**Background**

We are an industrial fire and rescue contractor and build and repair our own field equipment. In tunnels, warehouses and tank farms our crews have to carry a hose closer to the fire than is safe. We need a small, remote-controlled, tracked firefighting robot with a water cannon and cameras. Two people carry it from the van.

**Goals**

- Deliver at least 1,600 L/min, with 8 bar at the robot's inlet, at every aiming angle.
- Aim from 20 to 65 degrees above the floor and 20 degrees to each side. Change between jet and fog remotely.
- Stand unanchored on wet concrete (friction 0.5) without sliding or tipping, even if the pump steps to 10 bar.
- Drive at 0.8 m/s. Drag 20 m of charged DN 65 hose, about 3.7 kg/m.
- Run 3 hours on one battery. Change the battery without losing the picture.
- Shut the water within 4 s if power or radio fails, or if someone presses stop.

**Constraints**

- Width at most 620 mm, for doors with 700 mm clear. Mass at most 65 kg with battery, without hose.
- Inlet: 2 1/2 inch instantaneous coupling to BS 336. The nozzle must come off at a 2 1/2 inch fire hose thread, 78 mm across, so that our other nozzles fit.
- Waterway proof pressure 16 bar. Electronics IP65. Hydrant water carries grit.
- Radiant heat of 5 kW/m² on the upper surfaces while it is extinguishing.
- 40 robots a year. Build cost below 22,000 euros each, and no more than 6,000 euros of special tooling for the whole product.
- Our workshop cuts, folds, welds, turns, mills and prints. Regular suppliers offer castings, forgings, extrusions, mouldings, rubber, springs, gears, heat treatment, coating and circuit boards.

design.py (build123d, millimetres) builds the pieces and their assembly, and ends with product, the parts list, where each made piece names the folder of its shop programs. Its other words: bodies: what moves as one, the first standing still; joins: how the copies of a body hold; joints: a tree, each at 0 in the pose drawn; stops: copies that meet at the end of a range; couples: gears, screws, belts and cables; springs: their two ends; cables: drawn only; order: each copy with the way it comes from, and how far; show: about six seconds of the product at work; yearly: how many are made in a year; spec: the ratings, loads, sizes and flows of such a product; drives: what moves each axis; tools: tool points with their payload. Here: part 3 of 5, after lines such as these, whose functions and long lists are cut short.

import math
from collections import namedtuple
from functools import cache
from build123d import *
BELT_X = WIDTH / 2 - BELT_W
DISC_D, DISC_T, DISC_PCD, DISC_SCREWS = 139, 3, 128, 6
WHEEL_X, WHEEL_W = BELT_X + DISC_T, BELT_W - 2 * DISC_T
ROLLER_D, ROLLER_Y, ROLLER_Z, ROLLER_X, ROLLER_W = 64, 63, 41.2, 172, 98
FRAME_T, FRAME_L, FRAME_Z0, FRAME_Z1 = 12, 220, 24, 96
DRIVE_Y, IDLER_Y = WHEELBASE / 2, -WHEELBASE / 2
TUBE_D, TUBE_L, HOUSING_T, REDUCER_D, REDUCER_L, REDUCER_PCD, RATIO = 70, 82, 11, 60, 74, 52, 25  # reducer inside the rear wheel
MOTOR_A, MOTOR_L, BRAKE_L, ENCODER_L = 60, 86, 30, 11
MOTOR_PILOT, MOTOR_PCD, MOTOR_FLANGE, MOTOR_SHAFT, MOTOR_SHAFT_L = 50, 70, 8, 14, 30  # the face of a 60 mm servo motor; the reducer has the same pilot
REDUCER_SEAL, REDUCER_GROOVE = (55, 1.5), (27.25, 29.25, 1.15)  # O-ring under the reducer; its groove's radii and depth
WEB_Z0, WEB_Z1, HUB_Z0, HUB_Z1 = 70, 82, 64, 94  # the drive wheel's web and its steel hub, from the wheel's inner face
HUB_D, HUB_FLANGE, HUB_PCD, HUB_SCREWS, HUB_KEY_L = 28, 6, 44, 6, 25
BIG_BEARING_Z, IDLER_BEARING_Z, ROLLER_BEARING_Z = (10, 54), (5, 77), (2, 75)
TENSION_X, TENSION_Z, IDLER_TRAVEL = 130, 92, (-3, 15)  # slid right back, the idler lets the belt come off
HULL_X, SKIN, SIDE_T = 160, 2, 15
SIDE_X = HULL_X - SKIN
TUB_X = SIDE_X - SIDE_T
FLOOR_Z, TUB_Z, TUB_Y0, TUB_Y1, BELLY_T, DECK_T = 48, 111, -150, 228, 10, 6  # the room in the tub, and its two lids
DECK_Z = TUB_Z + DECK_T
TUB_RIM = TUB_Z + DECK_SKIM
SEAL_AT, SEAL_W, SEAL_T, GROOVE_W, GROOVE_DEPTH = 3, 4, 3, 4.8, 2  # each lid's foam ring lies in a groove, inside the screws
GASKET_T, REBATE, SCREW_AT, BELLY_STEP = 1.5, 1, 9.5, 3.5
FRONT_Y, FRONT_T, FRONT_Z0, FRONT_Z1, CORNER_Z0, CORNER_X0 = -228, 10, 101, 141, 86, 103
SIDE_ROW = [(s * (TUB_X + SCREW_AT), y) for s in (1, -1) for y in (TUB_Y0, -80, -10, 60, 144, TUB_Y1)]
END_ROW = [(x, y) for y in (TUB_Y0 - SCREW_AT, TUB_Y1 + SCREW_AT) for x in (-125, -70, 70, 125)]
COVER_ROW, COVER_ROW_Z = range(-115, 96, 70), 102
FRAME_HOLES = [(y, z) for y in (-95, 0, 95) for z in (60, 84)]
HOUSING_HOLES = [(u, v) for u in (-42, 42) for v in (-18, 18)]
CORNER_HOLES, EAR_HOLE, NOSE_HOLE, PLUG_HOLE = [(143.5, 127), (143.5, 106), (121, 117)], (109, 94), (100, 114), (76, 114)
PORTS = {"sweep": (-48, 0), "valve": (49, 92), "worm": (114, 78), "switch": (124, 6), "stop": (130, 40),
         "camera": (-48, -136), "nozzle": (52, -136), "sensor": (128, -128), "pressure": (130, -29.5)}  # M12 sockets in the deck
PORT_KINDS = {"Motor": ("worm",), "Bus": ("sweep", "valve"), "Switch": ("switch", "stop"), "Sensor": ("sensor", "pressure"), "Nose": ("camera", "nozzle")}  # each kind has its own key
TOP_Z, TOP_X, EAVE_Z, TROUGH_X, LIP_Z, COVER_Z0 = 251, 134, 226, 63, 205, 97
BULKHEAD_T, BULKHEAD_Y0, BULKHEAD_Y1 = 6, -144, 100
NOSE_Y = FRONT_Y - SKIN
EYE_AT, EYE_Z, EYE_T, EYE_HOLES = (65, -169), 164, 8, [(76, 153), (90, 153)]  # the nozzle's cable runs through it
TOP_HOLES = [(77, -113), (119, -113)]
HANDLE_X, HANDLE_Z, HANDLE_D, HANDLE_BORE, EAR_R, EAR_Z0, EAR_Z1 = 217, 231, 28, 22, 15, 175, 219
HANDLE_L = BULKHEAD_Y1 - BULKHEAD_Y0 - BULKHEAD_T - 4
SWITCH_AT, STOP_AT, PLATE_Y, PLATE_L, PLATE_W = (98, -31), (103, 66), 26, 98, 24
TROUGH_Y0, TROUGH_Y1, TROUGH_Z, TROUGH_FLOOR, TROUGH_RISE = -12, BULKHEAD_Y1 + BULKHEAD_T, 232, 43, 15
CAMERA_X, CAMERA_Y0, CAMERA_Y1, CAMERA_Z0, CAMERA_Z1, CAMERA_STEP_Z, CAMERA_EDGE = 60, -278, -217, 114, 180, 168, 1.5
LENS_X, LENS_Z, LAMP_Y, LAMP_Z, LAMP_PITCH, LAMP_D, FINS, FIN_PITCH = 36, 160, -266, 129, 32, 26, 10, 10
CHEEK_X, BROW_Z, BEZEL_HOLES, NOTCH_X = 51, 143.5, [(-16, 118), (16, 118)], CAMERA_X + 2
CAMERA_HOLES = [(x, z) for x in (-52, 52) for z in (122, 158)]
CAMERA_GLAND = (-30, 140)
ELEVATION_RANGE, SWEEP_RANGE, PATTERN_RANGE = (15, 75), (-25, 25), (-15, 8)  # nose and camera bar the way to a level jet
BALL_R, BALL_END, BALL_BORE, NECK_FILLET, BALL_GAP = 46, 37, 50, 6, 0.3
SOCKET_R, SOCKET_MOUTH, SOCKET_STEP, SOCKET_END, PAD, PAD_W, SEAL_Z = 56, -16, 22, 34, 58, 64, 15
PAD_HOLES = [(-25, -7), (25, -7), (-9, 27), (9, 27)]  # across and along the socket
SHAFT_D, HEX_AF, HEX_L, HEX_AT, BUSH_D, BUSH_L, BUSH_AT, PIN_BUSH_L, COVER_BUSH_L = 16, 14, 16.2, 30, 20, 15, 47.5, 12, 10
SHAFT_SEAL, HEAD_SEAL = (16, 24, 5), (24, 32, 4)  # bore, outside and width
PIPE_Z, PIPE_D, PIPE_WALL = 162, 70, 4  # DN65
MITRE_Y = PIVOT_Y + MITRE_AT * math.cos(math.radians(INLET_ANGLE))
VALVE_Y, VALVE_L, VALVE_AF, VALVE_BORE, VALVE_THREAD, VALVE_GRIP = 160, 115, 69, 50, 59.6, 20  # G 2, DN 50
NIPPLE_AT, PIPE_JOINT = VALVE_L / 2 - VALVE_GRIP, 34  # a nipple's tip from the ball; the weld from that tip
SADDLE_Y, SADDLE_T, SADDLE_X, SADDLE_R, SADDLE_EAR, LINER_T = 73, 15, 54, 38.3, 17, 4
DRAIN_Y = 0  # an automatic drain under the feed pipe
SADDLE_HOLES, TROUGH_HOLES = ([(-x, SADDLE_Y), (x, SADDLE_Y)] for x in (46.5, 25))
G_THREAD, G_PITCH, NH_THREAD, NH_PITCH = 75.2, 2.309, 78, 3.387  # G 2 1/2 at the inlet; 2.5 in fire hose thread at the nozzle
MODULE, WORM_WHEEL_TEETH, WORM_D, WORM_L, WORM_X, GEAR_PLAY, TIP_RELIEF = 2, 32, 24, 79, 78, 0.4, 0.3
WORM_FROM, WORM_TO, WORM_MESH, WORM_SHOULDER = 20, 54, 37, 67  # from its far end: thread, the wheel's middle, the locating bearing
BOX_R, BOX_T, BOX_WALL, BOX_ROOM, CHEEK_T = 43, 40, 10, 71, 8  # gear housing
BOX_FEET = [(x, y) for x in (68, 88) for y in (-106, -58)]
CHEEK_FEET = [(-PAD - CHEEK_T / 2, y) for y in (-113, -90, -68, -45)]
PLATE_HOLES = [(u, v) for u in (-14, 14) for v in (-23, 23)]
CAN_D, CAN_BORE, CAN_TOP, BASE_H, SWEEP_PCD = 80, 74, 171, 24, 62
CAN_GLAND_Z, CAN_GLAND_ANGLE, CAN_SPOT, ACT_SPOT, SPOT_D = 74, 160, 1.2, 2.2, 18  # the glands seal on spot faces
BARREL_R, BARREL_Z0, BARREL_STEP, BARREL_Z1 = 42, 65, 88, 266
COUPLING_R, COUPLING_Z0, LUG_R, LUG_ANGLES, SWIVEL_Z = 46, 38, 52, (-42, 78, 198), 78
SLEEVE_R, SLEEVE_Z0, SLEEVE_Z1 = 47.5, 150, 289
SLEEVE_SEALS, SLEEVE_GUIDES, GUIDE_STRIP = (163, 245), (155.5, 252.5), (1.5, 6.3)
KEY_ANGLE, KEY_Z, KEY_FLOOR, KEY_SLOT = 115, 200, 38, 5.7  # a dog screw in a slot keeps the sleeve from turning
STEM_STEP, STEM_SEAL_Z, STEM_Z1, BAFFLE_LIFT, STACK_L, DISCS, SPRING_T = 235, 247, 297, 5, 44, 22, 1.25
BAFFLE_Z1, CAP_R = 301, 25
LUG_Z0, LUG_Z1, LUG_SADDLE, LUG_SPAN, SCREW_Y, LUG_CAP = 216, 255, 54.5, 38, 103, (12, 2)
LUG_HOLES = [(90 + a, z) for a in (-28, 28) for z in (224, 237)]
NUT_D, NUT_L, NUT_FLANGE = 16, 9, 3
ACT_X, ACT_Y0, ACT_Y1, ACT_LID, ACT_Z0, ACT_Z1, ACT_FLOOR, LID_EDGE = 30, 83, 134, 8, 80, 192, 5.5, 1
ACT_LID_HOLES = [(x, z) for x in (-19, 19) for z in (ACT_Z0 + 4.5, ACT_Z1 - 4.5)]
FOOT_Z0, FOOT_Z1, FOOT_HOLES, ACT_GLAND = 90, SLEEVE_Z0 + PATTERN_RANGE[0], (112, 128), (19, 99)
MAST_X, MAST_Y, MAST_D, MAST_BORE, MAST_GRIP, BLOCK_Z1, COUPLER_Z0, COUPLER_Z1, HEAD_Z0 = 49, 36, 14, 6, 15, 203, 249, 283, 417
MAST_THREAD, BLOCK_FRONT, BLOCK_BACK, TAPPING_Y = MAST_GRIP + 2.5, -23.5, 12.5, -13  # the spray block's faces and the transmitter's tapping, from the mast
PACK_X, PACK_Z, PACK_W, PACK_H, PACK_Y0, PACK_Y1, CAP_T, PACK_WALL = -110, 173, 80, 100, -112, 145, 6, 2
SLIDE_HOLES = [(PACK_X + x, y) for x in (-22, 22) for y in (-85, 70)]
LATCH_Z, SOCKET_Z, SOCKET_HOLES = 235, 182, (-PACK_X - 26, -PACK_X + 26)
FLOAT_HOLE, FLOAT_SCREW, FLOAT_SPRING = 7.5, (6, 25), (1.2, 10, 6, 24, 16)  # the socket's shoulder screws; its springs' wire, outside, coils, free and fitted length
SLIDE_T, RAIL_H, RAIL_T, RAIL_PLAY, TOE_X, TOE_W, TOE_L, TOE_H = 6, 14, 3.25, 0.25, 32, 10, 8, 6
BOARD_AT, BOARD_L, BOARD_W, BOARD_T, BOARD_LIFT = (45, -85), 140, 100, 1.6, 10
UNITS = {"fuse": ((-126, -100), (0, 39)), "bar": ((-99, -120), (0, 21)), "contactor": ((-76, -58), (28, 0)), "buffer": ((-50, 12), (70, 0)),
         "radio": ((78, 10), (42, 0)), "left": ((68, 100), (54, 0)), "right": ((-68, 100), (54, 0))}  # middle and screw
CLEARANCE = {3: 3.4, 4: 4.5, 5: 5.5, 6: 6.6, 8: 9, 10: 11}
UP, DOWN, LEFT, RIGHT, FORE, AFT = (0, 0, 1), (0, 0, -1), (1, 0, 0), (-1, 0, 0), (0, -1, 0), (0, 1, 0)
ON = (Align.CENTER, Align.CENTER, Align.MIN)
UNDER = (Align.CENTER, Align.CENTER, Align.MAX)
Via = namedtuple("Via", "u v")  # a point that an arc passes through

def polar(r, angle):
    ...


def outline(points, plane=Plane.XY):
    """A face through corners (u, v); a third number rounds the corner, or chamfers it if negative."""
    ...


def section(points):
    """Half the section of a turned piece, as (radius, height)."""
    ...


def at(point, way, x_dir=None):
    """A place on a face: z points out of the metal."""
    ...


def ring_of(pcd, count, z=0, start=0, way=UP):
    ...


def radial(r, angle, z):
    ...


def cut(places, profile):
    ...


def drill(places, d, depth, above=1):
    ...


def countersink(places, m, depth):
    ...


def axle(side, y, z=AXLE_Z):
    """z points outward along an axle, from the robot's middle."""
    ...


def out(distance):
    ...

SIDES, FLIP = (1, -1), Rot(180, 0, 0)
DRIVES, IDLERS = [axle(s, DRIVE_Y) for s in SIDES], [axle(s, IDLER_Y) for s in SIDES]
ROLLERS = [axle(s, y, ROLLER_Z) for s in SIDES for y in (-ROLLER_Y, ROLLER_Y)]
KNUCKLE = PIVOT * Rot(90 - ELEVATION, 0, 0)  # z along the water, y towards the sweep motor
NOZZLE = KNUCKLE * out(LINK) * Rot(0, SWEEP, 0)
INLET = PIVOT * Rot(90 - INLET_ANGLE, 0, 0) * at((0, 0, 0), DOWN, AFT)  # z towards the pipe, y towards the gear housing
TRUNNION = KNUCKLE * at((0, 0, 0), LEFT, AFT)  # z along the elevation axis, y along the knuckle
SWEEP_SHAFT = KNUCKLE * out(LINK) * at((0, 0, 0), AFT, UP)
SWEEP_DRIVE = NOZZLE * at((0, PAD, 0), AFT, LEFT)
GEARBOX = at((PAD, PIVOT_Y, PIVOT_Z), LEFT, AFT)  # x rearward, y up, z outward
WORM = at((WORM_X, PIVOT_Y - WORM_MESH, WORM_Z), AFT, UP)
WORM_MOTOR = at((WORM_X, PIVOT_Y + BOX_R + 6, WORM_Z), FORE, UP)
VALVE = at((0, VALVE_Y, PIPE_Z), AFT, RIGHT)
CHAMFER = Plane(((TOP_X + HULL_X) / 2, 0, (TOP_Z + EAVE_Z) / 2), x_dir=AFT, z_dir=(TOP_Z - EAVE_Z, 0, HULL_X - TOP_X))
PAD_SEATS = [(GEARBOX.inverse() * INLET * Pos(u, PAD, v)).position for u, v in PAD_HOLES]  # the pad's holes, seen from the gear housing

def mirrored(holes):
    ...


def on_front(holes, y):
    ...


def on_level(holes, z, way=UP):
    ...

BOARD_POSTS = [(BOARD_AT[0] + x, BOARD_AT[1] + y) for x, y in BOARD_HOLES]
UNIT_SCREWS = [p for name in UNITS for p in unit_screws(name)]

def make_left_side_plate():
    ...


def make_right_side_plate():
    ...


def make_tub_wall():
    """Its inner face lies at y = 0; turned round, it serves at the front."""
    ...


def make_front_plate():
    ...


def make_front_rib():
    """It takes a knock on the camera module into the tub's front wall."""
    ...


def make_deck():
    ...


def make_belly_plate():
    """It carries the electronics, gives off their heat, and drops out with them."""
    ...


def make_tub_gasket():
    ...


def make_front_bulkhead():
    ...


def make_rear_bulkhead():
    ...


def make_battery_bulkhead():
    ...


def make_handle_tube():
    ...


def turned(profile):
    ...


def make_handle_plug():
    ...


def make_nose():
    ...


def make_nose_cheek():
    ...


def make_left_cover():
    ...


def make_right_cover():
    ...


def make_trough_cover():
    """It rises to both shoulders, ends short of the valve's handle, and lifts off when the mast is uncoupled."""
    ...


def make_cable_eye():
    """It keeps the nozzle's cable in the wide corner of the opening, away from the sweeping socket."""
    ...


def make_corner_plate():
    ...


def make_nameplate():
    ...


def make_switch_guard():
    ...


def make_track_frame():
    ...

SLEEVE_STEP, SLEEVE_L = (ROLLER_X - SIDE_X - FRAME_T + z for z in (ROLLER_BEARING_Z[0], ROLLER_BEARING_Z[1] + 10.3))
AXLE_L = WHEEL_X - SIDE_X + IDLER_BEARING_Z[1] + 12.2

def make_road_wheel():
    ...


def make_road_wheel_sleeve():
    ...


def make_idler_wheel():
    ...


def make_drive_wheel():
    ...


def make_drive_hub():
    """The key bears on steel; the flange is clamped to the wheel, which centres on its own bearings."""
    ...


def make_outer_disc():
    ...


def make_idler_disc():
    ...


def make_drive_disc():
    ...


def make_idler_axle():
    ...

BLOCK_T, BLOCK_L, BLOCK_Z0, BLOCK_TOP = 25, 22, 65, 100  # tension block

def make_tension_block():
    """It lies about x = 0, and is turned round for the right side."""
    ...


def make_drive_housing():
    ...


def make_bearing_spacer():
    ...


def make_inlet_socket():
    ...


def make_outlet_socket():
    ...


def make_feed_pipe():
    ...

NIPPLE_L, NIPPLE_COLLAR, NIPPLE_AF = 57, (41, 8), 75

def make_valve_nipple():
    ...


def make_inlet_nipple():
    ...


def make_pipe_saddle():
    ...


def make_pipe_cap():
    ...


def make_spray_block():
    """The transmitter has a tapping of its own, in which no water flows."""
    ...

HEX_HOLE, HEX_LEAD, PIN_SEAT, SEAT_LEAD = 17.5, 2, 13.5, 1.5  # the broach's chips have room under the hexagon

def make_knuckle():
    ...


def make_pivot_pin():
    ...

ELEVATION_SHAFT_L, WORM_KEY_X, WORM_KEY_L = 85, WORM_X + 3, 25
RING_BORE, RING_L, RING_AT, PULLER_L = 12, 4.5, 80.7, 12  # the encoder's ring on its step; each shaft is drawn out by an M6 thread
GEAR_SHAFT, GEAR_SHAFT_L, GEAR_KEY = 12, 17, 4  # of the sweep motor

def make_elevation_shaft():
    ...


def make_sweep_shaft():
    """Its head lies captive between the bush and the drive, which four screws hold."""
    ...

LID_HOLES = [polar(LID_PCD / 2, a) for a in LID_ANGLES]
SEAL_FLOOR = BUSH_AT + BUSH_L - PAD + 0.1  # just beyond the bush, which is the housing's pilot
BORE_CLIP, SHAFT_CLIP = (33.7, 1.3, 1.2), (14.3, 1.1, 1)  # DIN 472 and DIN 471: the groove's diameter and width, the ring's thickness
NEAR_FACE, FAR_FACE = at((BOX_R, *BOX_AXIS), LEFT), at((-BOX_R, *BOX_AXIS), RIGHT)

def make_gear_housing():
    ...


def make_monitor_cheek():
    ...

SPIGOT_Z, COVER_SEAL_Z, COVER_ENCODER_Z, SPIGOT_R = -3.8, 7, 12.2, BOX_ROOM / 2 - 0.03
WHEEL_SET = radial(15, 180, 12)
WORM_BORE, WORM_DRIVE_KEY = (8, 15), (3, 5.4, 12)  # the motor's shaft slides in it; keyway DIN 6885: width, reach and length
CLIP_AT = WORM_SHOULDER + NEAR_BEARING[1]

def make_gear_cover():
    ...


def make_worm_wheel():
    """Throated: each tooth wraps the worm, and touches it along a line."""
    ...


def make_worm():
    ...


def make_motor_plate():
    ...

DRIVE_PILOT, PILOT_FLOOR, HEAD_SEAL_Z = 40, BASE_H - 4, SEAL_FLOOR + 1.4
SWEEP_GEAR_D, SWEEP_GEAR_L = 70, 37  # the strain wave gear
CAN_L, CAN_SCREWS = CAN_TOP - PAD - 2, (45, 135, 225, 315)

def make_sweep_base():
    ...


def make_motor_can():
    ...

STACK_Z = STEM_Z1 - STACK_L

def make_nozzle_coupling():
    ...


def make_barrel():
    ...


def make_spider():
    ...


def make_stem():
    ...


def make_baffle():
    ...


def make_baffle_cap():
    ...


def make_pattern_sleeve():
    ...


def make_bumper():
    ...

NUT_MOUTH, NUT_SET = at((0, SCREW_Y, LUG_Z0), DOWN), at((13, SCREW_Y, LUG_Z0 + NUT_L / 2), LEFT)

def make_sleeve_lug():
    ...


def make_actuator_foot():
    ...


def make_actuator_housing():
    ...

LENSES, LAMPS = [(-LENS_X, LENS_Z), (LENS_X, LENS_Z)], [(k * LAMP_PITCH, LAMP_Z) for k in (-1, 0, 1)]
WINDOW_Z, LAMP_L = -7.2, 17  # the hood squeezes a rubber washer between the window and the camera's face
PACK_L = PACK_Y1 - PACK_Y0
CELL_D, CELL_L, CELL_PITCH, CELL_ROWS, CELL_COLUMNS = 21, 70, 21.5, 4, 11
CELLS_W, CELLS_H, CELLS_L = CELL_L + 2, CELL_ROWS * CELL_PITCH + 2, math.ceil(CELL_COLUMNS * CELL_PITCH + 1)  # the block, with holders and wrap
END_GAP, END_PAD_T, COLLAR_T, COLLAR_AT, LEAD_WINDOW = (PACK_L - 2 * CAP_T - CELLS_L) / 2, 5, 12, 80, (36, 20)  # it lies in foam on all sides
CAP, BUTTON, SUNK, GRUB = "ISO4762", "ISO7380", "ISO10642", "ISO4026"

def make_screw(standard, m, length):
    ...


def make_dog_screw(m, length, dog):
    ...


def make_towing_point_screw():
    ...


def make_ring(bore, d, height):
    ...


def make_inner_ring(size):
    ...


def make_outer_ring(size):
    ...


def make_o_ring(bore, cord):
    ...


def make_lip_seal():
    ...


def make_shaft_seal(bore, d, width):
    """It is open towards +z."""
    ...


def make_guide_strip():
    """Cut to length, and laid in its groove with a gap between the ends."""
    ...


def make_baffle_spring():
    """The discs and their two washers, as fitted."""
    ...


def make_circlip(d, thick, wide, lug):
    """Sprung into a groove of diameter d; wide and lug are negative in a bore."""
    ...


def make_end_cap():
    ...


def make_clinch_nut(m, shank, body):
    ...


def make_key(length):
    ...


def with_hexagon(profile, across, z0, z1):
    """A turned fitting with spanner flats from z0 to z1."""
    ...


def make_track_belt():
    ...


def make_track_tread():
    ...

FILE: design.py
KEY_AT, MOTOR_KEY = WHEEL_X + (HUB_Z0 + HUB_Z1) / 2 + 1, 5
MOTOR_HOLES, REDUCER_HOLES = ring_of(MOTOR_PCD, 4, -MOTOR_FLANGE, 45, DOWN), ring_of(REDUCER_PCD, 4, REDUCER_L, 45)
OUTPUT_L, INPUT_DEPTH = WHEEL_X + HUB_Z1 - SIDE_X - 0.2, MOTOR_SHAFT_L - SIDE_T + 2


def make_motor_stator():
    with BuildPart() as stator:  # z = 0 is the flange's face
        with BuildSketch():
            RectangleRounded(MOTOR_A, MOTOR_A, 6)
        extrude(amount=-MOTOR_L)
        revolve(section([(0, 0), (MOTOR_PILOT / 2 - 0.02, 0), (MOTOR_PILOT / 2 - 0.02, 3, -0.5), (0, 3)]), Axis.Z)
        drill([out(3)], MOTOR_SHAFT + 0.1, MOTOR_L + 3)
        drill([out(-12)], 31, 64, above=0)
        drill(ring_of(MOTOR_PCD + 4, 4, -MOTOR_FLANGE, 45), 15, MOTOR_L, above=0)  # the corners are fluted for the screws
        drill(MOTOR_HOLES, CLEARANCE[5], MOTOR_FLANGE)
    return stator.part


def make_motor_rotor():
    r = MOTOR_SHAFT / 2
    with BuildPart() as rotor:
        revolve(section([(0, -MOTOR_L - BRAKE_L), (r, -MOTOR_L - BRAKE_L), (r, -75), (15, -75), (15, -13), (r, -13), (r, MOTOR_SHAFT_L, -0.5), (0, MOTOR_SHAFT_L)]), Axis.Z)
        with Locations((r - 0.5, 0, MOTOR_SHAFT_L - 21)):
            Box(MOTOR_KEY, MOTOR_KEY, 20, align=ON)  # its key
    return rotor.part


def make_motor_brake():
    return turned([(MOTOR_SHAFT / 2 + 0.05, -MOTOR_L), (28, -MOTOR_L), (28, -MOTOR_L - BRAKE_L, -1.5), (MOTOR_SHAFT / 2 + 0.05, -MOTOR_L - BRAKE_L)])


def make_motor_encoder():
    z = -MOTOR_L - BRAKE_L
    return turned([(0, z - 1), (8, z - 1), (8, z), (22, z), (22, z - ENCODER_L, 3), (0, z - ENCODER_L)])


def make_reducer_case():
    with BuildPart() as case:  # z = 0 is the input's face
        revolve(section([(12.1, -6), (MOTOR_PILOT / 2 - 0.02, -6, -1), (MOTOR_PILOT / 2 - 0.02, 0), (REDUCER_D / 2, 0, -0.5), (REDUCER_D / 2, REDUCER_L, -0.5), (17.48, REDUCER_L), (17.48, REDUCER_L + 3, -0.5), (10.05, REDUCER_L + 3),
                         (10.05, 60), (21, 60), (21, 28), (12.1, 28)]), Axis.Z)
        drill(REDUCER_HOLES, 5, 10)
    return case.part


def make_reducer_input():
    with BuildPart() as sun:
        revolve(section([(MOTOR_SHAFT / 2, -5, -0.5), (12, -5), (12, 28.1), (14, 28.1), (14, 32), (5, 32), (5, 52), (0, 52), (0, INPUT_DEPTH), (MOTOR_SHAFT / 2, INPUT_DEPTH)]), Axis.Z)
        with Locations((MOTOR_SHAFT / 2 - 0.2, 0, INPUT_DEPTH)):
            Box(MOTOR_KEY, MOTOR_KEY, 24, align=UNDER, mode=Mode.SUBTRACT)
    return sun.part


def make_reducer_output():
    shoulder = WHEEL_X + HUB_Z0 - SIDE_X
    with BuildPart() as shaft:
        revolve(section([(0, 52.1), (5.1, 52.1), (5.1, 44), (20, 44), (20, 59.8), (10, 59.8), (10, shoulder), (6.99, shoulder), (6.99, OUTPUT_L, -0.5), (0, OUTPUT_L)]), Axis.Z)
        with BuildSketch(Plane((4, 0, KEY_AT - SIDE_X), x_dir=UP, z_dir=LEFT)):
            SlotOverall(HUB_KEY_L, 5)
        extrude(amount=5, mode=Mode.SUBTRACT)
        drill([out(OUTPUT_L)], 5, 12.5)
    return shaft.part


# ---- Bought: the monitor's motors, sensors and fittings
WORM_MOTOR_L, WORM_MOTOR_HOLES = 110.5, ring_of(28, 4, 0, 45)
SWEEP_MOTOR_D, SWEEP_DRIVER, SWEEP_MOTOR_L = 50, (42, 66), 82  # the motor; its driver's diameter and start; all of the unit
ACT_MOTOR_L, ACT_FLANGE, SCREW_LEAD = 78, 3, 2


def make_elevation_motor():
    with BuildPart() as motor:
        revolve(section([(4.1, -7), (4.1, 2.5), (11, 2.5), (11, 0), (18, 0, -0.4), (18, -39.5), (17.9, -39.5), (17.9, -96.5, 1), (16.1, -96.5), (16.1, -WORM_MOTOR_L), (0, -WORM_MOTOR_L), (0, -7)]), Axis.Z)
        drill(WORM_MOTOR_HOLES, 3, 7)
    return motor.part


def make_elevation_motor_shaft():
    with BuildPart() as shaft:
        revolve(section([(0, -6.9), (3.99, -6.9), (3.99, 20, -0.4), (0, 20)]), Axis.Z)
        with Locations((3.7, 0, 5)):
            Box(WORM_DRIVE_KEY[0], WORM_DRIVE_KEY[0] - 0.03, 13, align=ON)  # its key
    return shaft.part

def make_sweep_motor():
    """Gear, motor, driver and both encoders are one unit; the screws pass through the gear's rim."""
    gear, motor, driver, pilot = SWEEP_GEAR_D / 2, SWEEP_MOTOR_D / 2, SWEEP_DRIVER[0] / 2, DRIVE_PILOT / 2 - 0.02
    with BuildPart() as unit:  # z = 0 is the face that it stands on
        revolve(section([(6.1, 0), (13, 0), (13, -3), (pilot, -3, -0.5), (pilot, 0), (gear, 0, -0.5), (gear, SWEEP_GEAR_L, -0.3), (motor, SWEEP_GEAR_L), (motor, SWEEP_DRIVER[1], -1),
                         (driver, SWEEP_DRIVER[1]), (driver, SWEEP_MOTOR_L, -1), (0, SWEEP_MOTOR_L), (0, 12), (6.1, 12)]), Axis.Z)
        drill(ring_of(SWEEP_PCD, 4, SWEEP_GEAR_L), CLEARANCE[4], SWEEP_GEAR_L)
    return unit.part


def make_sweep_motor_shaft():
    r = GEAR_SHAFT / 2 - 0.005
    with BuildPart() as shaft:
        revolve(section([(0, -GEAR_SHAFT_L), (r, -GEAR_SHAFT_L, -0.5), (r, 11.9), (0, 11.9)]), Axis.Z)
        with Locations((r - 0.5, 0, 0.5 - GEAR_SHAFT_L)):
            Box(GEAR_KEY, GEAR_KEY, 16, align=ON)  # its key
    return shaft.part


def make_pattern_motor():
    with BuildPart() as motor:  # z = 0 is the flange's underside
        revolve(section([(0, -ACT_MOTOR_L), (12, -ACT_MOTOR_L), (12, -68), (14, -68), (14, 0), (0, 0)]), Axis.Z)
        with BuildSketch():
            RectangleRounded(46, 32, 8)
        extrude(amount=ACT_FLANGE)
        drill([out(ACT_FLANGE)], 8.1, 15)
        drill([Pos(x, 0, ACT_FLANGE) for x in (-19, 19)], CLEARANCE[3], ACT_FLANGE)
    return motor.part


def make_pattern_screw():
    collar = LUG_Z0 + NUT_L + PATTERN_RANGE[1] - ACT_Z1  # the end stop
    return turned([(0, -11.9), (4, -11.9), (4, collar), (5.2, collar), (5.2, collar + 2, -0.4), (0, collar + 2)])


def make_pattern_nut():
    """A dog screw holds it in the lug; its thread is left plain"""
    with BuildPart() as nut:
        revolve(section([(4.05, -NUT_FLANGE), (10, -NUT_FLANGE), (10, 0), (NUT_D / 2 - 0.02, 0), (NUT_D / 2 - 0.02, NUT_L, -0.5), (4.05, NUT_L)]), Axis.Z)
        Box(30, 17, 30, mode=Mode.INTERSECT)  # flats, to turn its hole to the screw
        drill([radial(NUT_D / 2, 0, NUT_L / 2)], 3.6, 2.6)
    return nut.part


def make_pressure_transmitter():
    return with_hexagon([(0, -8), (5, -8, -0.6), (5, 0), (8, 0), (8, 26, -1), (3.5, 26), (3.5, GAUGE_L), (0, GAUGE_L)], 17, 0, 7)


def make_drain_valve():
    """It shuts at 0.3 bar; its ball is drawn with it"""
    return with_hexagon([(0, -4.5), (5, -4.5, -0.5), (5, 0), (5.5, 0), (5.5, 5), (2, 5), (2, -1), (0, -1)], 12, 0, 5)


VALVE_BALL, VALVE_NECK, HANDLE_BAR, HANDLE_RISE, GAUGE_L = 37.5, 42, 100, 66, 32
VALVE_DRIVE_TOP, VALVE_DRIVE_W, VALVE_HUB_D = 56, 64, 26  # the flat gear case under the handle
VALVE_MOTOR = (46, 100, -36)  # beside the valve: from and to the left of its stem, and its underside
VALVE_PAD, VALVE_PCD, VALVE_SEAT = 65, 50, 49  # ISO 5211 F05; the height of the screws' seats
VALVE_HOLES = ring_of(VALVE_PCD, 4, VALVE_NECK, 45)
VALVE_MOUTHS = [turn * out(VALVE_L / 2) for turn in (FLIP, Pos())]
STEM_SQUARE = (11, 11, HANDLE_RISE - 2)  # ISO 5211
STEM_TOP, HANDLE_TOP = out(STEM_SQUARE[2]), out(HANDLE_RISE + 10)
STEM_UP = at((0, 0, 0), AFT, LEFT)  # z along the valve's stem


def make_valve_body():
    """Its PTFE seats are drawn with it"""
    belly = VALVE_BALL + 3
    with BuildPart() as body:  # z along the water, y up
        with BuildSketch():
            RegularPolygon(VALVE_AF / 2, 6, major_radius=False)
        extrude(amount=VALVE_L / 2, both=True)
        revolve(section([(0, -34), (belly, -34, 6), (belly, 34, 6), (0, 34)]), Axis.Z)
        add(STEM_UP * turned([(0, 0), (VALVE_PAD / 2, 0), (VALVE_PAD / 2, VALVE_NECK), (0, VALVE_NECK)]))
        drill([STEM_UP * place for place in VALVE_HOLES], 6, 10)
        Sphere(VALVE_BALL + 0.05, rotation=(90, 0, 0), mode=Mode.SUBTRACT)
        Cylinder(VALVE_BORE / 2, VALVE_L, mode=Mode.SUBTRACT)
        drill(VALVE_MOUTHS, VALVE_THREAD, VALVE_GRIP + 2)
        drill([STEM_UP * out(VALVE_NECK)], 16.1, 8)
        extrude(STEM_UP * outline([(-2, -2), (13, -2), (13, 2), Via(*polar(13.2, 45)), (2, 13), (-2, 13)], Plane.XY.offset(VALVE_NECK - 3)), 3, mode=Mode.SUBTRACT)  # a quarter turn
    return body.part


def make_valve_ball():
    with BuildPart() as ball:  # z along the stem
        Sphere(VALVE_BALL)
        Cylinder(8, VALVE_NECK, align=ON)
        Box(*STEM_SQUARE, align=ON)
        Cylinder(VALVE_BORE / 2, VALVE_L, rotation=(0, 90, 0), mode=Mode.SUBTRACT)
        with Locations((9, 0, VALVE_NECK - 2.8)):
            Box(6, 3.96, 2.6, align=ON)
        drill([STEM_TOP], 5, 10)
    return ball.part


def make_valve_actuator():
    """Motor, driver and capacitors hang beside the valve. When the power fails they shut it; a slipping clutch lets the handle override them."""
    inside, outside, foot = VALVE_MOTOR
    with BuildPart() as actuator:  # z along the stem, x to the robot's right
        with BuildSketch(Plane.XY.offset(VALVE_NECK)), Locations(((VALVE_DRIVE_W / 2 - outside) / 2, 0)):
            RectangleRounded(VALVE_DRIVE_W / 2 + outside, VALVE_DRIVE_W, 10)
        extrude(amount=VALVE_DRIVE_TOP - VALVE_NECK)
        chamfer(actuator.edges().group_by(Axis.Z)[-1], 1)
        with BuildSketch(Plane.XY.offset(foot)), Locations((-(inside + outside) / 2, 0)):
            RectangleRounded(outside - inside - 2, VALVE_DRIVE_W - 2, 9)
        extrude(amount=VALVE_NECK - foot)
        drill([out(VALVE_DRIVE_TOP)], VALVE_HUB_D + 0.1, VALVE_DRIVE_TOP - VALVE_NECK)
        drill(ring_of(VALVE_PCD, 4, VALVE_DRIVE_TOP, 45), 11, VALVE_DRIVE_TOP - VALVE_SEAT)
        drill(ring_of(VALVE_PCD, 4, VALVE_SEAT, 45), CLEARANCE[6], VALVE_SEAT - VALVE_NECK)
    return actuator.part


def make_valve_hub():
    with BuildPart() as hub:  # the actuator's output
        with Locations((0, 0, VALVE_NECK + 0.1)):
            Cylinder(VALVE_HUB_D / 2, VALVE_DRIVE_TOP - VALVE_NECK + 0.4, align=ON)
        Box(*STEM_SQUARE, align=ON, mode=Mode.SUBTRACT)
    return hub.part


def make_valve_handle():
    end = HANDLE_BAR / 2
    with BuildPart() as handle:
        revolve(section([(0, VALVE_DRIVE_TOP + 0.5), (13, VALVE_DRIVE_TOP + 0.5), (13, HANDLE_RISE + 10, 3), (0, HANDLE_RISE + 10)]), Axis.Z)
        add(at((0, 0, HANDLE_RISE), LEFT) * turned([(0, -end), (7, -end, 4), (9, -25), (9, 25), (7, end, 4), (0, end)]))
        Box(*STEM_SQUARE, align=ON, mode=Mode.SUBTRACT)
        countersink([HANDLE_TOP], 5, 13)
    return handle.part


STRAINER_T, STRAINER_L, STRAINER_SLOT, STRAINER_SLOTS = 1, 55, 2.2, 22
COUPLING_AT = NIPPLE_AT + NIPPLE_L + STRAINER_T - 20


def make_strainer():
    """A slotted cone that points into the hose; the coupling clamps its rim."""
    t, length = STRAINER_T, STRAINER_L
    with BuildPart() as cone:
        revolve(section([(25, 0), (35, 0), (35, t), (26, t), (13, length), (0, length), (0, length - t), (12.2, length - t)]), Axis.Z)
        for k in range(2 * STRAINER_SLOTS):
            with Locations(Rot(0, 0, 180 * k / STRAINER_SLOTS) * Pos(20, 0, 3)):
                Box(20, STRAINER_SLOT, 16 if k % 2 else length - 6, align=ON, mode=Mode.SUBTRACT)
    return cone.part


def make_inlet_coupling():
    """2 1/2 in instantaneous male, BS 336; the washer in its thread is drawn with it"""
    return turned([(G_THREAD / 2, 0), (44, 0, 2), (44, 8), (43, 9), (43, 11), (44, 12), (44, 26, 4), (36, 34), (29.5, 34), (29.5, 50), (35.5, 50), (35.5, 56), (32, 64), (32, 70), (35, 70), (35, 82, 2), (27, 82), (27, 20), (G_THREAD / 2, 20)])


def make_mast_coupler():
    """Plug and socket are drawn as one"""
    length = COUPLER_Z1 - COUPLER_Z0
    with BuildPart() as coupler:
        add(with_hexagon([(3, 0), (8.5, 0), (8.5, length), (3, length)], 18, 6, length))
        cut([out(15)], [(8.5, 0), (11, -0.6), (11, 1.6), (8.5, 1)])  # where the sleeve ends
        drill([FLIP, out(length)], MAST_D, MAST_GRIP + 1)
    return coupler.part


# ---- Bought: cameras, switches and electrics
CAMERA_BARREL = [(0, -40), (12, -40), (12, -9.5), (14.3, -9.5), (14.3, -8)]


def make_video_camera():
    return turned([*CAMERA_BARREL, (8, -8), (6, -11), Via(3.2, -9.9), (0, -9.5)])


def make_thermal_camera():
    """Its germanium lens is sealed, and needs no window."""
    return turned([*CAMERA_BARREL, (13, -8), (13, -5.3), (8, -5.3), Via(4.1, -4.3), (0, -4)])


def make_pane(d):
    return turned([(0, 0), (d / 2, 0), (d / 2, 2), (0, 2)])


def make_lamp():
    return turned([(0, -LAMP_L), (LAMP_D / 2, -LAMP_L), (LAMP_D / 2, 0, -0.5), (10.5, 0), (10.5, -3), (9.5, -3), Via(7.2, -8), (3, -11), (3, -9), Via(2.1, -6.9), (0, -6)])


def make_stop_button():
    return turned([(0, -42), (10.5, -42), (10.5, -13), (11, -13), (11, 0), (25, 0), (25, 3, 1), (22.5, 3), (22, 2), (21, 2), (20.5, 3), (0, 3)])


def make_stop_knob():
    return turned([(0, 3), (18.5, 3), (18.5, 7, 1), (13.5, 7), (14.5, 19, 2.5), (0, 20)])


def make_power_switch():
    return turned([(0, -32), (9, -32), (9, -14), (9.5, -14), (9.5, 0), (12.5, 0), (12.5, 19, -1), (9.5, 19), (9.5, 18), (9, 18), (9, 19.5, 1), (0, 19.5)])


BOOT_L = 12


def make_boot(d):
    """Shrunk over a switch's back and its lead; its hot-melt lining fills the room round the terminals"""
    return turned([(d / 2, 10), (d / 2 + 1, 10), (d / 2 + 1, 0), (3.5, -7), (3.5, -BOOT_L), (2.5, -BOOT_L), (2.5, 0), (d / 2, 0)])


def make_panel_nut(d):
    return with_hexagon([(d / 2, 0), (d / 2 + 2, 0), (d / 2 + 2, 4), (d / 2, 4)], d + 5, 0, 4)


def make_aerial():
    return turned([(0, -8), (6, -8), (6, 0), (22, 0), (21, 13, 5), (0, 14)])


def make_vent():
    return with_hexagon([(0, -8), (6, -8), (6, 0), (8, 0), (8, 5.5, 1.5), (0, 5.5)], 17, 0, 2.5)


PLUG_L, GUARD_Z = 10, 24


def make_cell_block():
    spots = [((k % CELL_ROWS - 1.5) * CELL_PITCH, (k // CELL_ROWS - 5) * CELL_PITCH + PACK_L / 2) for k in range(CELL_ROWS * CELL_COLUMNS)]
    with BuildPart() as block:  # 7 in series, 6 side by side; the protection board takes the room of two cells
        with Locations((0, 0, PACK_L / 2)):
            Box(CELLS_W, CELLS_H, CELLS_L)
            Box(CELL_L - 0.6, CELLS_H - 2, CELLS_L - 1.6, mode=Mode.SUBTRACT)
            Box(CELL_L - 10, CELLS_H, 2 * (COLLAR_AT - COLLAR_T), mode=Mode.SUBTRACT)
        with Locations((0, SOCKET_Z - PACK_Z, CAP_T + END_GAP)):
            Box(*LEAD_WINDOW, 2, mode=Mode.SUBTRACT)
        with Locations(*[(0, y, z) for y, z in spots[:2] + spots[4:]]):
            Cylinder(CELL_D / 2, CELL_L, rotation=(0, 90, 0))
        with Locations((0, 21, GUARD_Z)):
            Box(CELL_L, 40, 6, align=ON)
    return block.part


def make_battery_plug():
    with BuildPart() as block:
        Box(30, 14, PLUG_L + CAP_T, align=ON)
        chamfer(block.edges().group_by(Axis.Z)[0], 1)
    return block.part


def make_thumb_screw():
    return turned([(0, -50), (3, -50, -0.7), (3, 0), (12, 0, -0.5), (12, 5, -0.5), (0, 5)])


SOCKET_L = PACK_Y0 - BULKHEAD_Y0 - BULKHEAD_T - 0.5
EAR_AT, SOCKET_BACK = FLOAT_SPRING[4], 4
SOCKET_SCREWS = [at((-x - PACK_X, 0, EAR_AT), DOWN) for x in SOCKET_HOLES]


def make_battery_socket():
    """The pack pushes it back by 3 against two springs (70 N), so that the plug is fully home with the bulkheads 2.5 too near or too far."""
    with BuildPart() as receptacle:
        for width, z in ((40, SOCKET_BACK), (64, EAR_AT)):
            with BuildSketch(Plane.XY.offset(z)):
                RectangleRounded(width, 22, 3)
            extrude(amount=SOCKET_L - z)
        with Locations((0, 0, SOCKET_L + 0.5 - PLUG_L)):
            Box(30.8, 14.8, PLUG_L, align=ON, mode=Mode.SUBTRACT)
        chamfer(receptacle.faces().sort_by(Axis.Z)[-1].inner_wires()[0].edges(), 2)  # with the plug's chamfer it gathers 3 each way
        drill(SOCKET_SCREWS, 5, SOCKET_L - EAR_AT)
    return receptacle.part


def make_shoulder_screw():
    (d, length), thread_l = FLOAT_SCREW, SOCKET_L - EAR_AT
    with BuildPart() as screw:  # ISO 7379
        revolve(section([(0, -thread_l), (2.5, -thread_l, -0.5), (2.5, -2.4), (1.9, -2.4), (1.9, 0), (d / 2, 0), (d / 2, length), (5, length), (5, length + 4.5, -0.4), (0, length + 4.5)]), Axis.Z)
        with BuildSketch(Plane.XY.offset(length + 4.5)):
            RegularPolygon(1.5, 6, major_radius=False)
        extrude(amount=-2.4, mode=Mode.SUBTRACT)
    return screw.part


def make_socket_spring():
    wire, outside, _, _, fitted = FLOAT_SPRING
    return make_ring(outside - 2 * wire, outside, fitted)


JUNCTION = (24, 5, 11)


def make_junction_block():
    with BuildPart() as block:
        Box(*JUNCTION, align=(Align.CENTER, Align.MIN, Align.CENTER))
    return block.part


UNIT_SIZES = {"fuse": (26, 68, 25), "bar": (18, 32, 14), "contactor": (44, 40, 34), "buffer": (128, 50, 22), "radio": (72, 56, 18), "left": (96, 72, 24), "right": (96, 72, 24)}
UNIT_FOOT = 3


def make_unit(name):
    """A cased unit on a foot with two holes."""
    (length, width, height), (u, v) = UNIT_SIZES[name], UNITS[name][1]
    with BuildPart() as unit:
        with BuildSketch():
            RectangleRounded(max(length, 2 * u + 10), max(width, 2 * v + 10), 3)
        extrude(amount=UNIT_FOOT)
        with BuildSketch():
            RectangleRounded(length, width, 3)
        extrude(amount=height)
        drill(on_level([(-u, -v), (u, v)], UNIT_FOOT), CLEARANCE[4], UNIT_FOOT)
    return unit.part


# ---- Where the copies go
def outward(frames, *distances):
    return [frame * out(d) for frame in frames for d in distances]


def within(frames, places):
    return [frame * place for frame in frames for place in places]


def both_sides(x, y):
    """For a plate that lies about its middle plane: turned round, it serves on the right."""
    return [Pos(s * x, y, 0) * Rot(0, 0, 90 - 90 * s) for s in SIDES]


TRACKS, FRAMES = outward([axle(s, 0) for s in SIDES], BELT_X), outward([axle(s, 0, 0) for s in SIDES], SIDE_X)
MOTORS, HOUSINGS, AXLES = outward(DRIVES, TUB_X), outward(DRIVES, SIDE_X), outward(IDLERS, SIDE_X)
DRIVE_WHEELS, IDLER_WHEELS, ROAD_WHEELS = outward(DRIVES, WHEEL_X), outward(IDLERS, WHEEL_X), outward(ROLLERS, ROLLER_X)
SLEEVES = outward(ROLLERS, SIDE_X + FRAME_T)
OUTER_DISC, INNER_DISC = Rot(0, 0, 18) * out(WHEEL_W), Rot(0, 0, 18) * FLIP
HANDLE_Y = (BULKHEAD_Y0 + BULKHEAD_T + BULKHEAD_Y1) / 2
HANDLES = [at((s * HANDLE_X, HANDLE_Y, HANDLE_Z), AFT) for s in SIDES]
HANDLE_ENDS = within(HANDLES, [out(-HANDLE_L / 2 - 2), FLIP * out(-HANDLE_L / 2 - 2)])
HOODS, LAMP_SEATS = on_front(LENSES, CAMERA_Y0), on_front(LAMPS, LAMP_Y)
PINS = [frame * at((0, -PAD, 0), FORE) for frame in (INLET, NOZZLE)]
CHEEK, GEAR_LID, WORM_GEAR = GEARBOX * out(-2 * PAD - CHEEK_T), GEARBOX * out(BOX_T), TRUNNION * out(WORM_X) * Rot(0, 0, 90)
CAN, SWEEP_MOTOR, PATTERN_MOTOR = SWEEP_DRIVE * out(2), SWEEP_DRIVE * out(BASE_H), NOZZLE * Pos(0, SCREW_Y, ACT_Z1)
CAN_GLAND, SPIRAL_GLAND = CAN * radial(CAN_D / 2 - CAN_SPOT, CAN_GLAND_ANGLE, CAN_GLAND_Z), NOZZLE * at((*ACT_GLAND, ACT_Z0 + ACT_SPOT), DOWN, (*polar(1, -47), 0))
NOSE_GLAND = at((CAMERA_GLAND[0], FRONT_Y + FRONT_T, CAMERA_GLAND[1]), AFT)
SADDLE, GAUGE = Pos(0, SADDLE_Y, PIPE_Z), at((MAST_X, MAST_Y + BLOCK_FRONT, PIPE_Z), FORE)
SLEEVE_KEY, NUT_KEY = NOZZLE * radial(SLEEVE_R + 1, KEY_ANGLE, KEY_Z), NOZZLE * NUT_SET * out(0.5)
BATTERY_SOCKET = at((PACK_X, BULKHEAD_Y0 + BULKHEAD_T, SOCKET_Z), AFT, LEFT)
SWITCH, STOP = Pos(*SWITCH_AT, TOP_Z), Pos(*STOP_AT, TOP_Z)
SWITCH_BACK, STOP_BACK = SWITCH * out(-30), STOP * out(-42)
SOCKETS = {kind: on_level([PORTS[name] for name in names], TUB_Z) for kind, names in PORT_KINDS.items()}
BOARD_Z = FLOOR_Z + BOARD_LIFT
ENCODER_RING = TRUNNION * out(HEX_AT + RING_AT)

# All screws are set with thread locker, which also keeps stainless steel and aluminium apart. Those that pass through the deck, a side plate or the gear housing's wall are bedded in sealant,
# and so are the monitor's feet, the drive housings, the reducers in them, the sweep base, the motor plate on both faces and the pattern motor's flange. The worm runs in grease
SCREWS = {
    "Deck screw": (BUTTON, 5, 16, on_level(SIDE_ROW + END_ROW, DECK_Z)),
    "Belly screw": (BUTTON, 5, 16, on_level(SIDE_ROW + END_ROW, FLOOR_Z - BELLY_T + BELLY_STEP, DOWN)),
    "Motor screw": (CAP, 5, 16, within(MOTORS, MOTOR_HOLES)),
    "Reducer screw": (SUNK, 5, 16, within(HOUSINGS, ring_of(REDUCER_PCD, 4, TUBE_L, 45))),
    "Housing screw": (SUNK, 6, 20, within(HOUSINGS, on_level(HOUSING_HOLES, HOUSING_T))),
    "Hub screw with thread lock": (BUTTON, 5, 12, outward(DRIVE_WHEELS, HUB_Z1 + 1.2)),
    "Hub flange screw": (CAP, 5, 16, within(DRIVE_WHEELS, ring_of(HUB_PCD, HUB_SCREWS, WEB_Z1 + HUB_FLANGE))),
    "Disc screw": (SUNK, 3, 10, within(within(DRIVE_WHEELS + IDLER_WHEELS, [INNER_DISC, OUTER_DISC]), ring_of(DISC_PCD, DISC_SCREWS, DISC_T))),
    "Axle screw": (BUTTON, 8, 16, outward(AXLES, AXLE_L + 2)),
    "Axle clamp screw": (CAP, 10, 40, within(IDLERS, [out(TUB_X - BLOCK_T) * FLIP])),
    "Tension screw": (BUTTON, 6, 45, on_front(mirrored([(TENSION_X, TENSION_Z)]), NOSE_Y - SKIN)),
    "Frame screw": (SUNK, 6, 20, within(FRAMES, on_level(FRAME_HOLES, FRAME_T))),
    "Road wheel screw": (CAP, 10, 100, outward(SLEEVES, SLEEVE_L + 2)),
    "Corner screw": (BUTTON, 6, 12, on_front(mirrored(CORNER_HOLES), NOSE_Y - SKIN)),
    "Ear screw": (BUTTON, 4, 12, on_front(mirrored([EAR_HOLE]), NOSE_Y - SKIN)),
    "Nose screw": (BUTTON, 5, 10, on_front(mirrored([NOSE_HOLE]), NOSE_Y)),
    "Top screw": (BUTTON, 4, 8, on_level(mirrored(TOP_HOLES), TOP_Z)),
    "Cover screw": (BUTTON, 4, 10, [at((s * HULL_X, y, COVER_ROW_Z), (s, 0, 0)) for s in SIDES for y in COVER_ROW]),
    "Trough screw": (SUNK, 3, 10, on_level(TROUGH_HOLES, TROUGH_Z)),
    "Handle screw": (BUTTON, 8, 20, within(HANDLE_ENDS, [FLIP * out(BULKHEAD_T)])),
    "Camera screw": (CAP, 4, 16, [at((x, FRONT_Y + FRONT_T, z), AFT) for x, z in CAMERA_HOLES]),
    "Bezel screw": (BUTTON, 3, 8, on_front(BEZEL_HOLES, LAMP_Y - SKIN)),
    "Eye screw": (BUTTON, 4, 12, on_front(EYE_HOLES, BULKHEAD_Y0 - 6)),
    "Monitor foot screw": (SUNK, 5, 16, on_level(BOX_FEET, TUB_Z, DOWN)),
    "Cheek foot screw": (SUNK, 4, 16, on_level(CHEEK_FEET, TUB_Z, DOWN)),
    "Saddle screw": (CAP, 6, 70, on_level(SADDLE_HOLES, PIPE_Z + SADDLE_EAR + 1.6)),
    "Valve actuator screw": (CAP, 6, 16, [VALVE * STEM_UP * place for place in ring_of(VALVE_PCD, 4, VALVE_SEAT, 45)]),
    "Valve handle screw": (SUNK, 5, 20, [VALVE * STEM_UP * HANDLE_TOP]),
    "Gear housing screw": (SUNK, 5, 20, [GEARBOX * Pos(p.X, p.Y, BOX_WALL) for p in PAD_SEATS]),
    "Cheek screw": (SUNK, 5, 16, [CHEEK * at((p.X, p.Y, 0), DOWN) for p in PAD_SEATS]),
    "Gear cover screw": (CAP, 3, 10, within([GEAR_LID], on_level(LID_HOLES, 5))),
    "Worm motor screw": (SUNK, 3, 10, within([WORM_MOTOR * out(6)], WORM_MOTOR_HOLES)),
    "Motor plate screw": (CAP, 4, 12, [WORM_MOTOR * at((v, u, 0), DOWN) for u, v in PLATE_HOLES]),
    "Encoder screw": (BUTTON, 6, 12, [ENCODER_RING * out(RING_L + 1.6)]),
    "Wheel set screw": (GRUB, 5, 6, [WORM_GEAR * WHEEL_SET * out(-1.015)]),
    "Sweep base screw": (SUNK, 5, 35, [SWEEP_DRIVE * Pos(u, -v, BASE_H) for u, v in PAD_HOLES]),
    "Sweep motor screw": (CAP, 4, 45, within([SWEEP_MOTOR], ring_of(SWEEP_PCD, 4, SWEEP_GEAR_L))),
    "Can screw": (BUTTON, 3, 8, [CAN * radial(CAN_D / 2, a, 3.5) for a in CAN_SCREWS]),
    "Swivel screw": (GRUB, 6, 16, [NOZZLE * radial(50, a, SWIVEL_Z) for a in LUG_ANGLES]),
    "Baffle screw": (CAP, 8, 20, [NOZZLE * out(BAFFLE_Z1)]),
    "Actuator foot screw": (SUNK, 6, 55, [NOZZLE * at((0, ACT_Y0 + ACT_FLOOR, z), AFT) for z in FOOT_HOLES]),
    "Pattern motor screw": (BUTTON, 3, 8, [PATTERN_MOTOR * Pos(x, 0, ACT_FLANGE) for x in (-19, 19)]),
    "Actuator lid screw": (SUNK, 3, 16, [NOZZLE * at((x, ACT_Y1 + ACT_LID, z), AFT) for x, z in ACT_LID_HOLES]),
    "Lug screw": (SUNK, 4, 12, [NOZZLE * radial(LUG_SADDLE, a, z) for a, z in LUG_HOLES]),
    "Slide screw": (SUNK, 4, 12, on_level(SLIDE_HOLES, DECK_Z + SLIDE_T)),
    "Unit screw": (BUTTON, 4, 8, on_level(UNIT_SCREWS, FLOOR_Z + UNIT_FOOT)),
    "Board screw": (BUTTON, 3, 6, on_level(BOARD_POSTS, BOARD_Z + BOARD_T)),
}


def placed(places, piece):
    return [place * piece for place in places]


def screws(name):
    *size, places = SCREWS[name]
    return placed(places, make_screw(*size))


def on_floor(name):
    return Pos(*UNITS[name][0], FLOOR_Z)


if __name__ == "__main__":
    assembly = Compound(children=[
        make_left_side_plate(),  # Left side plate-1
        make_right_side_plate(),  # Right side plate-1
        *placed([Pos(0, TUB_Y0, 0) * Rot(0, 0, 180), Pos(0, TUB_Y1, 0)], make_tub_wall()),  # Tub wall
        make_front_plate(),  # Front plate-1
        make_front_rib(),  # Front rib-1
        *placed([out(TUB_RIM + GROOVE_DEPTH / 2), out(FLOOR_Z - GROOVE_DEPTH / 2)], make_tub_gasket()),  # Tub gasket
        make_belly_plate(),  # Belly plate-1
        make_deck(),  # Deck-1
        *placed(both_sides(0, BULKHEAD_Y0 + BULKHEAD_T / 2), make_front_bulkhead()),  # Front bulkhead
        both_sides(0, BULKHEAD_Y1 + BULKHEAD_T / 2)[0] * make_rear_bulkhead(),  # Rear bulkhead-1
        both_sides(0, BULKHEAD_Y1 + BULKHEAD_T / 2)[1] * make_battery_bulkhead(),  # Battery bulkhead-1
        make_cable_eye(),  # Cable eye-1
        *placed(HANDLES, make_handle_tube()),  # Handle tube
        *placed(HANDLE_ENDS, make_handle_plug()),  # Handle plug
        make_nose(),  # Nose-1
        *placed([Pos(s * (HULL_X - SKIN / 2), 0, 0) for s in SIDES], make_nose_cheek()),  # Nose cheek
        *placed(on_level(mirrored(TOP_HOLES), TOP_Z - 2 * SKIN, DOWN), make_clinch_nut(4, 5.4, 7.9)),  # Nose clinch nut
        *placed(both_sides(0, NOSE_Y - SKIN / 2), make_corner_plate()),  # Corner plate
        *placed(on_front(mirrored([PLUG_HOLE]), NOSE_Y), make_towing_point_screw()),  # Towing point screw
        make_left_cover(),  # Left cover-1
        make_right_cover(),  # Right cover-1
        make_trough_cover(),  # Trough cover-1
        CHAMFER.location * Pos(PLATE_Y, 0, 0) * make_nameplate(),  # Nameplate-1
        SWITCH * make_switch_guard(),  # Switch guard-1
        SWITCH * out(2) * make_power_switch(),  # Power switch-1
        SWITCH * FLIP * out(SKIN) * make_panel_nut(19),  # Power switch nut-1
        SWITCH_BACK * make_boot(18),  # Power switch boot-1
        STOP * make_stop_button(),  # Emergency stop button-1
        STOP * make_stop_knob(),  # Emergency stop knob-1
        STOP * FLIP * out(SKIN) * make_panel_nut(22),  # Emergency stop nut-1
        STOP_BACK * make_boot(21),  # Emergency stop boot-1

        *placed(TRACKS, make_track_belt()),  # Track belt
        *placed(TRACKS, make_track_tread()),  # Track tread
        *placed(MOTORS, make_motor_stator()),  # Traction motor stator
        *placed(MOTORS, make_motor_rotor()),  # Traction motor rotor
        *placed(MOTORS, make_motor_brake()),  # Traction brake
        *placed(MOTORS, make_motor_encoder()),  # Traction encoder
        *placed(outward(HOUSINGS, -REDUCER_GROOVE[2] / 2), make_o_ring(*REDUCER_SEAL)),  # Reducer O-ring
        *placed(HOUSINGS, make_reducer_case()),  # Reducer case
        *placed(HOUSINGS, make_reducer_input()),  # Reducer input
        *placed(HOUSINGS, make_reducer_output()),  # Reducer output

        *placed(within(DRIVES, [at((4, 0, KEY_AT), LEFT, UP)]), make_key(HUB_KEY_L)),  # Hub key
        *placed(HOUSINGS, make_drive_housing()),  # Drive housing
        *placed(DRIVE_WHEELS, make_drive_wheel()),  # Drive wheel
        *placed(DRIVE_WHEELS, make_drive_hub()),  # Drive hub
        *placed(outward(DRIVE_WHEELS, *BIG_BEARING_Z), make_inner_ring("6814")),  # Drive bearing inner ring
        *placed(outward(DRIVE_WHEELS, *BIG_BEARING_Z), make_outer_ring("6814")),  # Drive bearing outer ring
        *placed(outward(DRIVE_WHEELS, BIG_BEARING_Z[0] + 10), make_bearing_spacer()),  # Bearing spacer
        *placed(DRIVE_WHEELS, make_lip_seal()),  # Wheel seal
        *placed(outward(DRIVE_WHEELS, HUB_Z1), make_ring(5.3, 20, 1.2)),  # Hub washer
        *placed(within(DRIVE_WHEELS, [INNER_DISC]), make_drive_disc()),  # Drive disc
        *placed(within(IDLER_WHEELS, [INNER_DISC]), make_idler_disc()),  # Idler disc
        *placed(within(DRIVE_WHEELS + IDLER_WHEELS, [OUTER_DISC]), make_outer_disc()),  # Outer disc
        *placed(AXLES, make_idler_axle()),  # Idler axle
        *placed(both_sides(TUB_X - BLOCK_T / 2, IDLER_Y), make_tension_block()),  # Tension block
        *placed(IDLER_WHEELS, make_idler_wheel()),  # Idler wheel
        *placed(outward(IDLER_WHEELS, *IDLER_BEARING_Z), make_inner_ring("6004")),  # Idler bearing inner ring
        *placed(outward(IDLER_WHEELS, *IDLER_BEARING_Z), make_outer_ring("6004")),  # Idler bearing outer ring
        *placed(outward(AXLES, AXLE_L), make_ring(8.4, 24, 2)),  # Axle washer
        *placed(FRAMES, make_track_frame()),  # Track frame
        *placed(SLEEVES, make_road_wheel_sleeve()),  # Road wheel sleeve
        *placed(ROAD_WHEELS, make_road_wheel()),  # Road wheel
        *placed(outward(ROAD_WHEELS, *ROLLER_BEARING_Z), make_inner_ring("6003")),  # Road wheel bearing inner ring
        *placed(outward(ROAD_WHEELS, *ROLLER_BEARING_Z), make_outer_ring("6003")),  # Road wheel bearing outer ring
        *placed(outward(SLEEVES, SLEEVE_L), make_ring(10.5, 20, 2)),  # Road wheel washer

        INLET * make_inlet_socket(),  # Inlet socket-1
        Pos(0, MITRE_Y, PIPE_Z) * make_feed_pipe(),  # Feed pipe-1
        Pos(0, MAST_Y, PIPE_Z) * make_spray_block(),  # Spray block-1
        GAUGE * make_pressure_transmitter(),  # Pressure transmitter-1
        at((0, DRAIN_Y, PIPE_Z - PIPE_D / 2), DOWN) * make_drain_valve(),  # Drain valve-1
        SADDLE * make_pipe_saddle(),  # Pipe saddle-1
        SADDLE * make_pipe_cap(),  # Pipe cap-1
        SADDLE * at((0, -SADDLE_T / 2, 0), AFT) * make_ring(PIPE_D, PIPE_D + 2 * LINER_T, SADDLE_T),  # Pipe liner-1
        *placed(on_level(SADDLE_HOLES, PIPE_Z + SADDLE_EAR), make_ring(6.4, 12, 1.6)),  # Saddle washer
        VALVE * FLIP * out(NIPPLE_AT) * make_valve_nipple(),  # Valve nipple-1
        VALVE * make_valve_body(),  # Valve body-1
        VALVE * STEM_UP * make_valve_ball(),  # Valve ball-1
        VALVE * STEM_UP * make_valve_actuator(),  # Valve actuator-1
        VALVE * STEM_UP * make_valve_hub(),  # Valve actuator hub-1
        VALVE * STEM_UP * make_valve_handle(),  # Valve handle-1
        VALVE * out(NIPPLE_AT) * make_inlet_nipple(),  # Inlet nipple-1
        VALVE * out(NIPPLE_AT + NIPPLE_L) * make_strainer(),  # Inlet strainer-1
        VALVE * out(COUPLING_AT) * make_inlet_coupling(),  # Hose coupling-1
        KNUCKLE * make_knuckle(),  # Knuckle-1
        *placed(outward([INLET, NOZZLE], SEAL_Z), make_o_ring(86, 4)),  # Ball O-ring
        *placed(PINS, make_pivot_pin()),  # Pivot pin
        *placed(outward(PINS, BALL_R - PIN_SEAT - PAD), make_ring(12, 16, PIN_BUSH_L)),  # Pin bush
        *placed(outward([GEARBOX, SWEEP_DRIVE], BUSH_AT - PAD), make_ring(SHAFT_D, BUSH_D, BUSH_L)),  # Shaft bush
        GEAR_LID * out(SPIGOT_Z) * make_ring(SHAFT_D, BUSH_D, COVER_BUSH_L),  # Cover bush-1
        *placed([GEARBOX * out(SEAL_FLOOR + SHAFT_SEAL[2]) * FLIP, GEAR_LID * out(COVER_SEAL_Z)], make_shaft_seal(*SHAFT_SEAL)),  # Elevation shaft seal
        GEAR_LID * out(-2) * make_o_ring(68, 1.5),  # Cover O-ring-1
        GEARBOX * make_gear_housing(),  # Gear housing-1
        CHEEK * make_monitor_cheek(),  # Monitor cheek-1
        GEAR_LID * make_gear_cover(),  # Gear cover-1
        TRUNNION * out(HEX_AT) * make_elevation_shaft(),  # Elevation shaft-1
        TRUNNION * at((0, 5, WORM_KEY_X), AFT, UP) * make_key(WORM_KEY_L),  # Worm wheel key-1
        WORM_GEAR * make_worm_wheel(),  # Worm wheel-1
        WORM * make_worm(),  # Worm-1
        WORM * out(WORM_SHOULDER) * make_inner_ring("6002"),  # Worm bearing inner ring-1
        WORM * out(WORM_SHOULDER) * make_outer_ring("6002"),  # Worm bearing outer ring-1
        WORM * out(CLIP_AT) * make_circlip(SHAFT_CLIP[0], SHAFT_CLIP[2], 2.2, 3.6),  # Shaft circlip-1
        WORM * out(CLIP_AT) * make_circlip(BORE_CLIP[0], BORE_CLIP[2], -3.2, -4),  # Bore circlip-1
        WORM * make_inner_ring("6001"),  # Far bearing inner ring-1
        WORM * make_outer_ring("6001"),  # Far bearing outer ring-1
        GEARBOX * FAR_FACE * make_end_cap(),  # Worm end cap-1
        WORM_MOTOR * make_motor_plate(),  # Motor plate-1
        WORM_MOTOR * make_elevation_motor(),  # Elevation motor-1
        WORM_MOTOR * make_elevation_motor_shaft(),  # Elevation motor shaft-1
        GEAR_LID * out(COVER_ENCODER_Z) * make_ring(25, 36, 5),  # Angle encoder reader-1
        ENCODER_RING * make_ring(RING_BORE, 24, RING_L),  # Angle encoder ring-1
        ENCODER_RING * out(RING_L) * make_ring(6.4, 18, 1.6),  # Encoder washer-1
        NOZZLE * make_outlet_socket(),  # Outlet socket-1
        SWEEP_SHAFT * out(HEX_AT) * make_sweep_shaft(),  # Sweep shaft-1
        SWEEP_DRIVE * make_sweep_base(),  # Sweep base-1
        SWEEP_DRIVE * out(HEAD_SEAL_Z + HEAD_SEAL[2]) * FLIP * make_shaft_seal(*HEAD_SEAL),  # Sweep shaft seal-1
        SWEEP_MOTOR * make_sweep_motor(),  # Sweep motor-1
        SWEEP_SHAFT * out(PAD + BASE_H) * make_sweep_motor_shaft(),  # Sweep motor shaft-1
        SWEEP_DRIVE * out(10.35) * make_o_ring(70, 2),  # Can O-ring-1
        CAN * make_motor_can(),  # Motor can-1

        NOZZLE * make_nozzle_coupling(),  # Nozzle coupling-1
        NOZZLE * out(BARREL_Z0 - 2.75) * make_ring(62, 77, 3),  # Nozzle gasket-1
        NOZZLE * make_barrel(),  # Barrel-1
        NOZZLE * make_spider(),  # Spider-1
        NOZZLE * make_stem(),  # Stem-1
        NOZZLE * make_baffle(),  # Baffle-1
        NOZZLE * out(STEM_SEAL_Z) * make_o_ring(10.5, 2),  # Stem O-ring-1
        NOZZLE * out(STACK_Z) * make_baffle_spring(),  # Baffle spring-1
        NOZZLE * make_baffle_cap(),  # Baffle cap-1
        NOZZLE * make_pattern_sleeve(),  # Pattern sleeve-1
        *placed(outward([NOZZLE], *SLEEVE_SEALS), make_o_ring(83, 3)),  # Sleeve O-ring
        *placed(outward([NOZZLE], *SLEEVE_GUIDES), make_guide_strip()),  # Guide strip
        SLEEVE_KEY * make_dog_screw(8, 10, 5.5),  # Sleeve key screw-1
        NOZZLE * make_bumper(),  # Bumper-1
        NOZZLE * make_sleeve_lug(),  # Sleeve lug-1
        NOZZLE * make_actuator_foot(),  # Actuator foot-1
        NOZZLE * make_actuator_housing(),  # Actuator housing-1
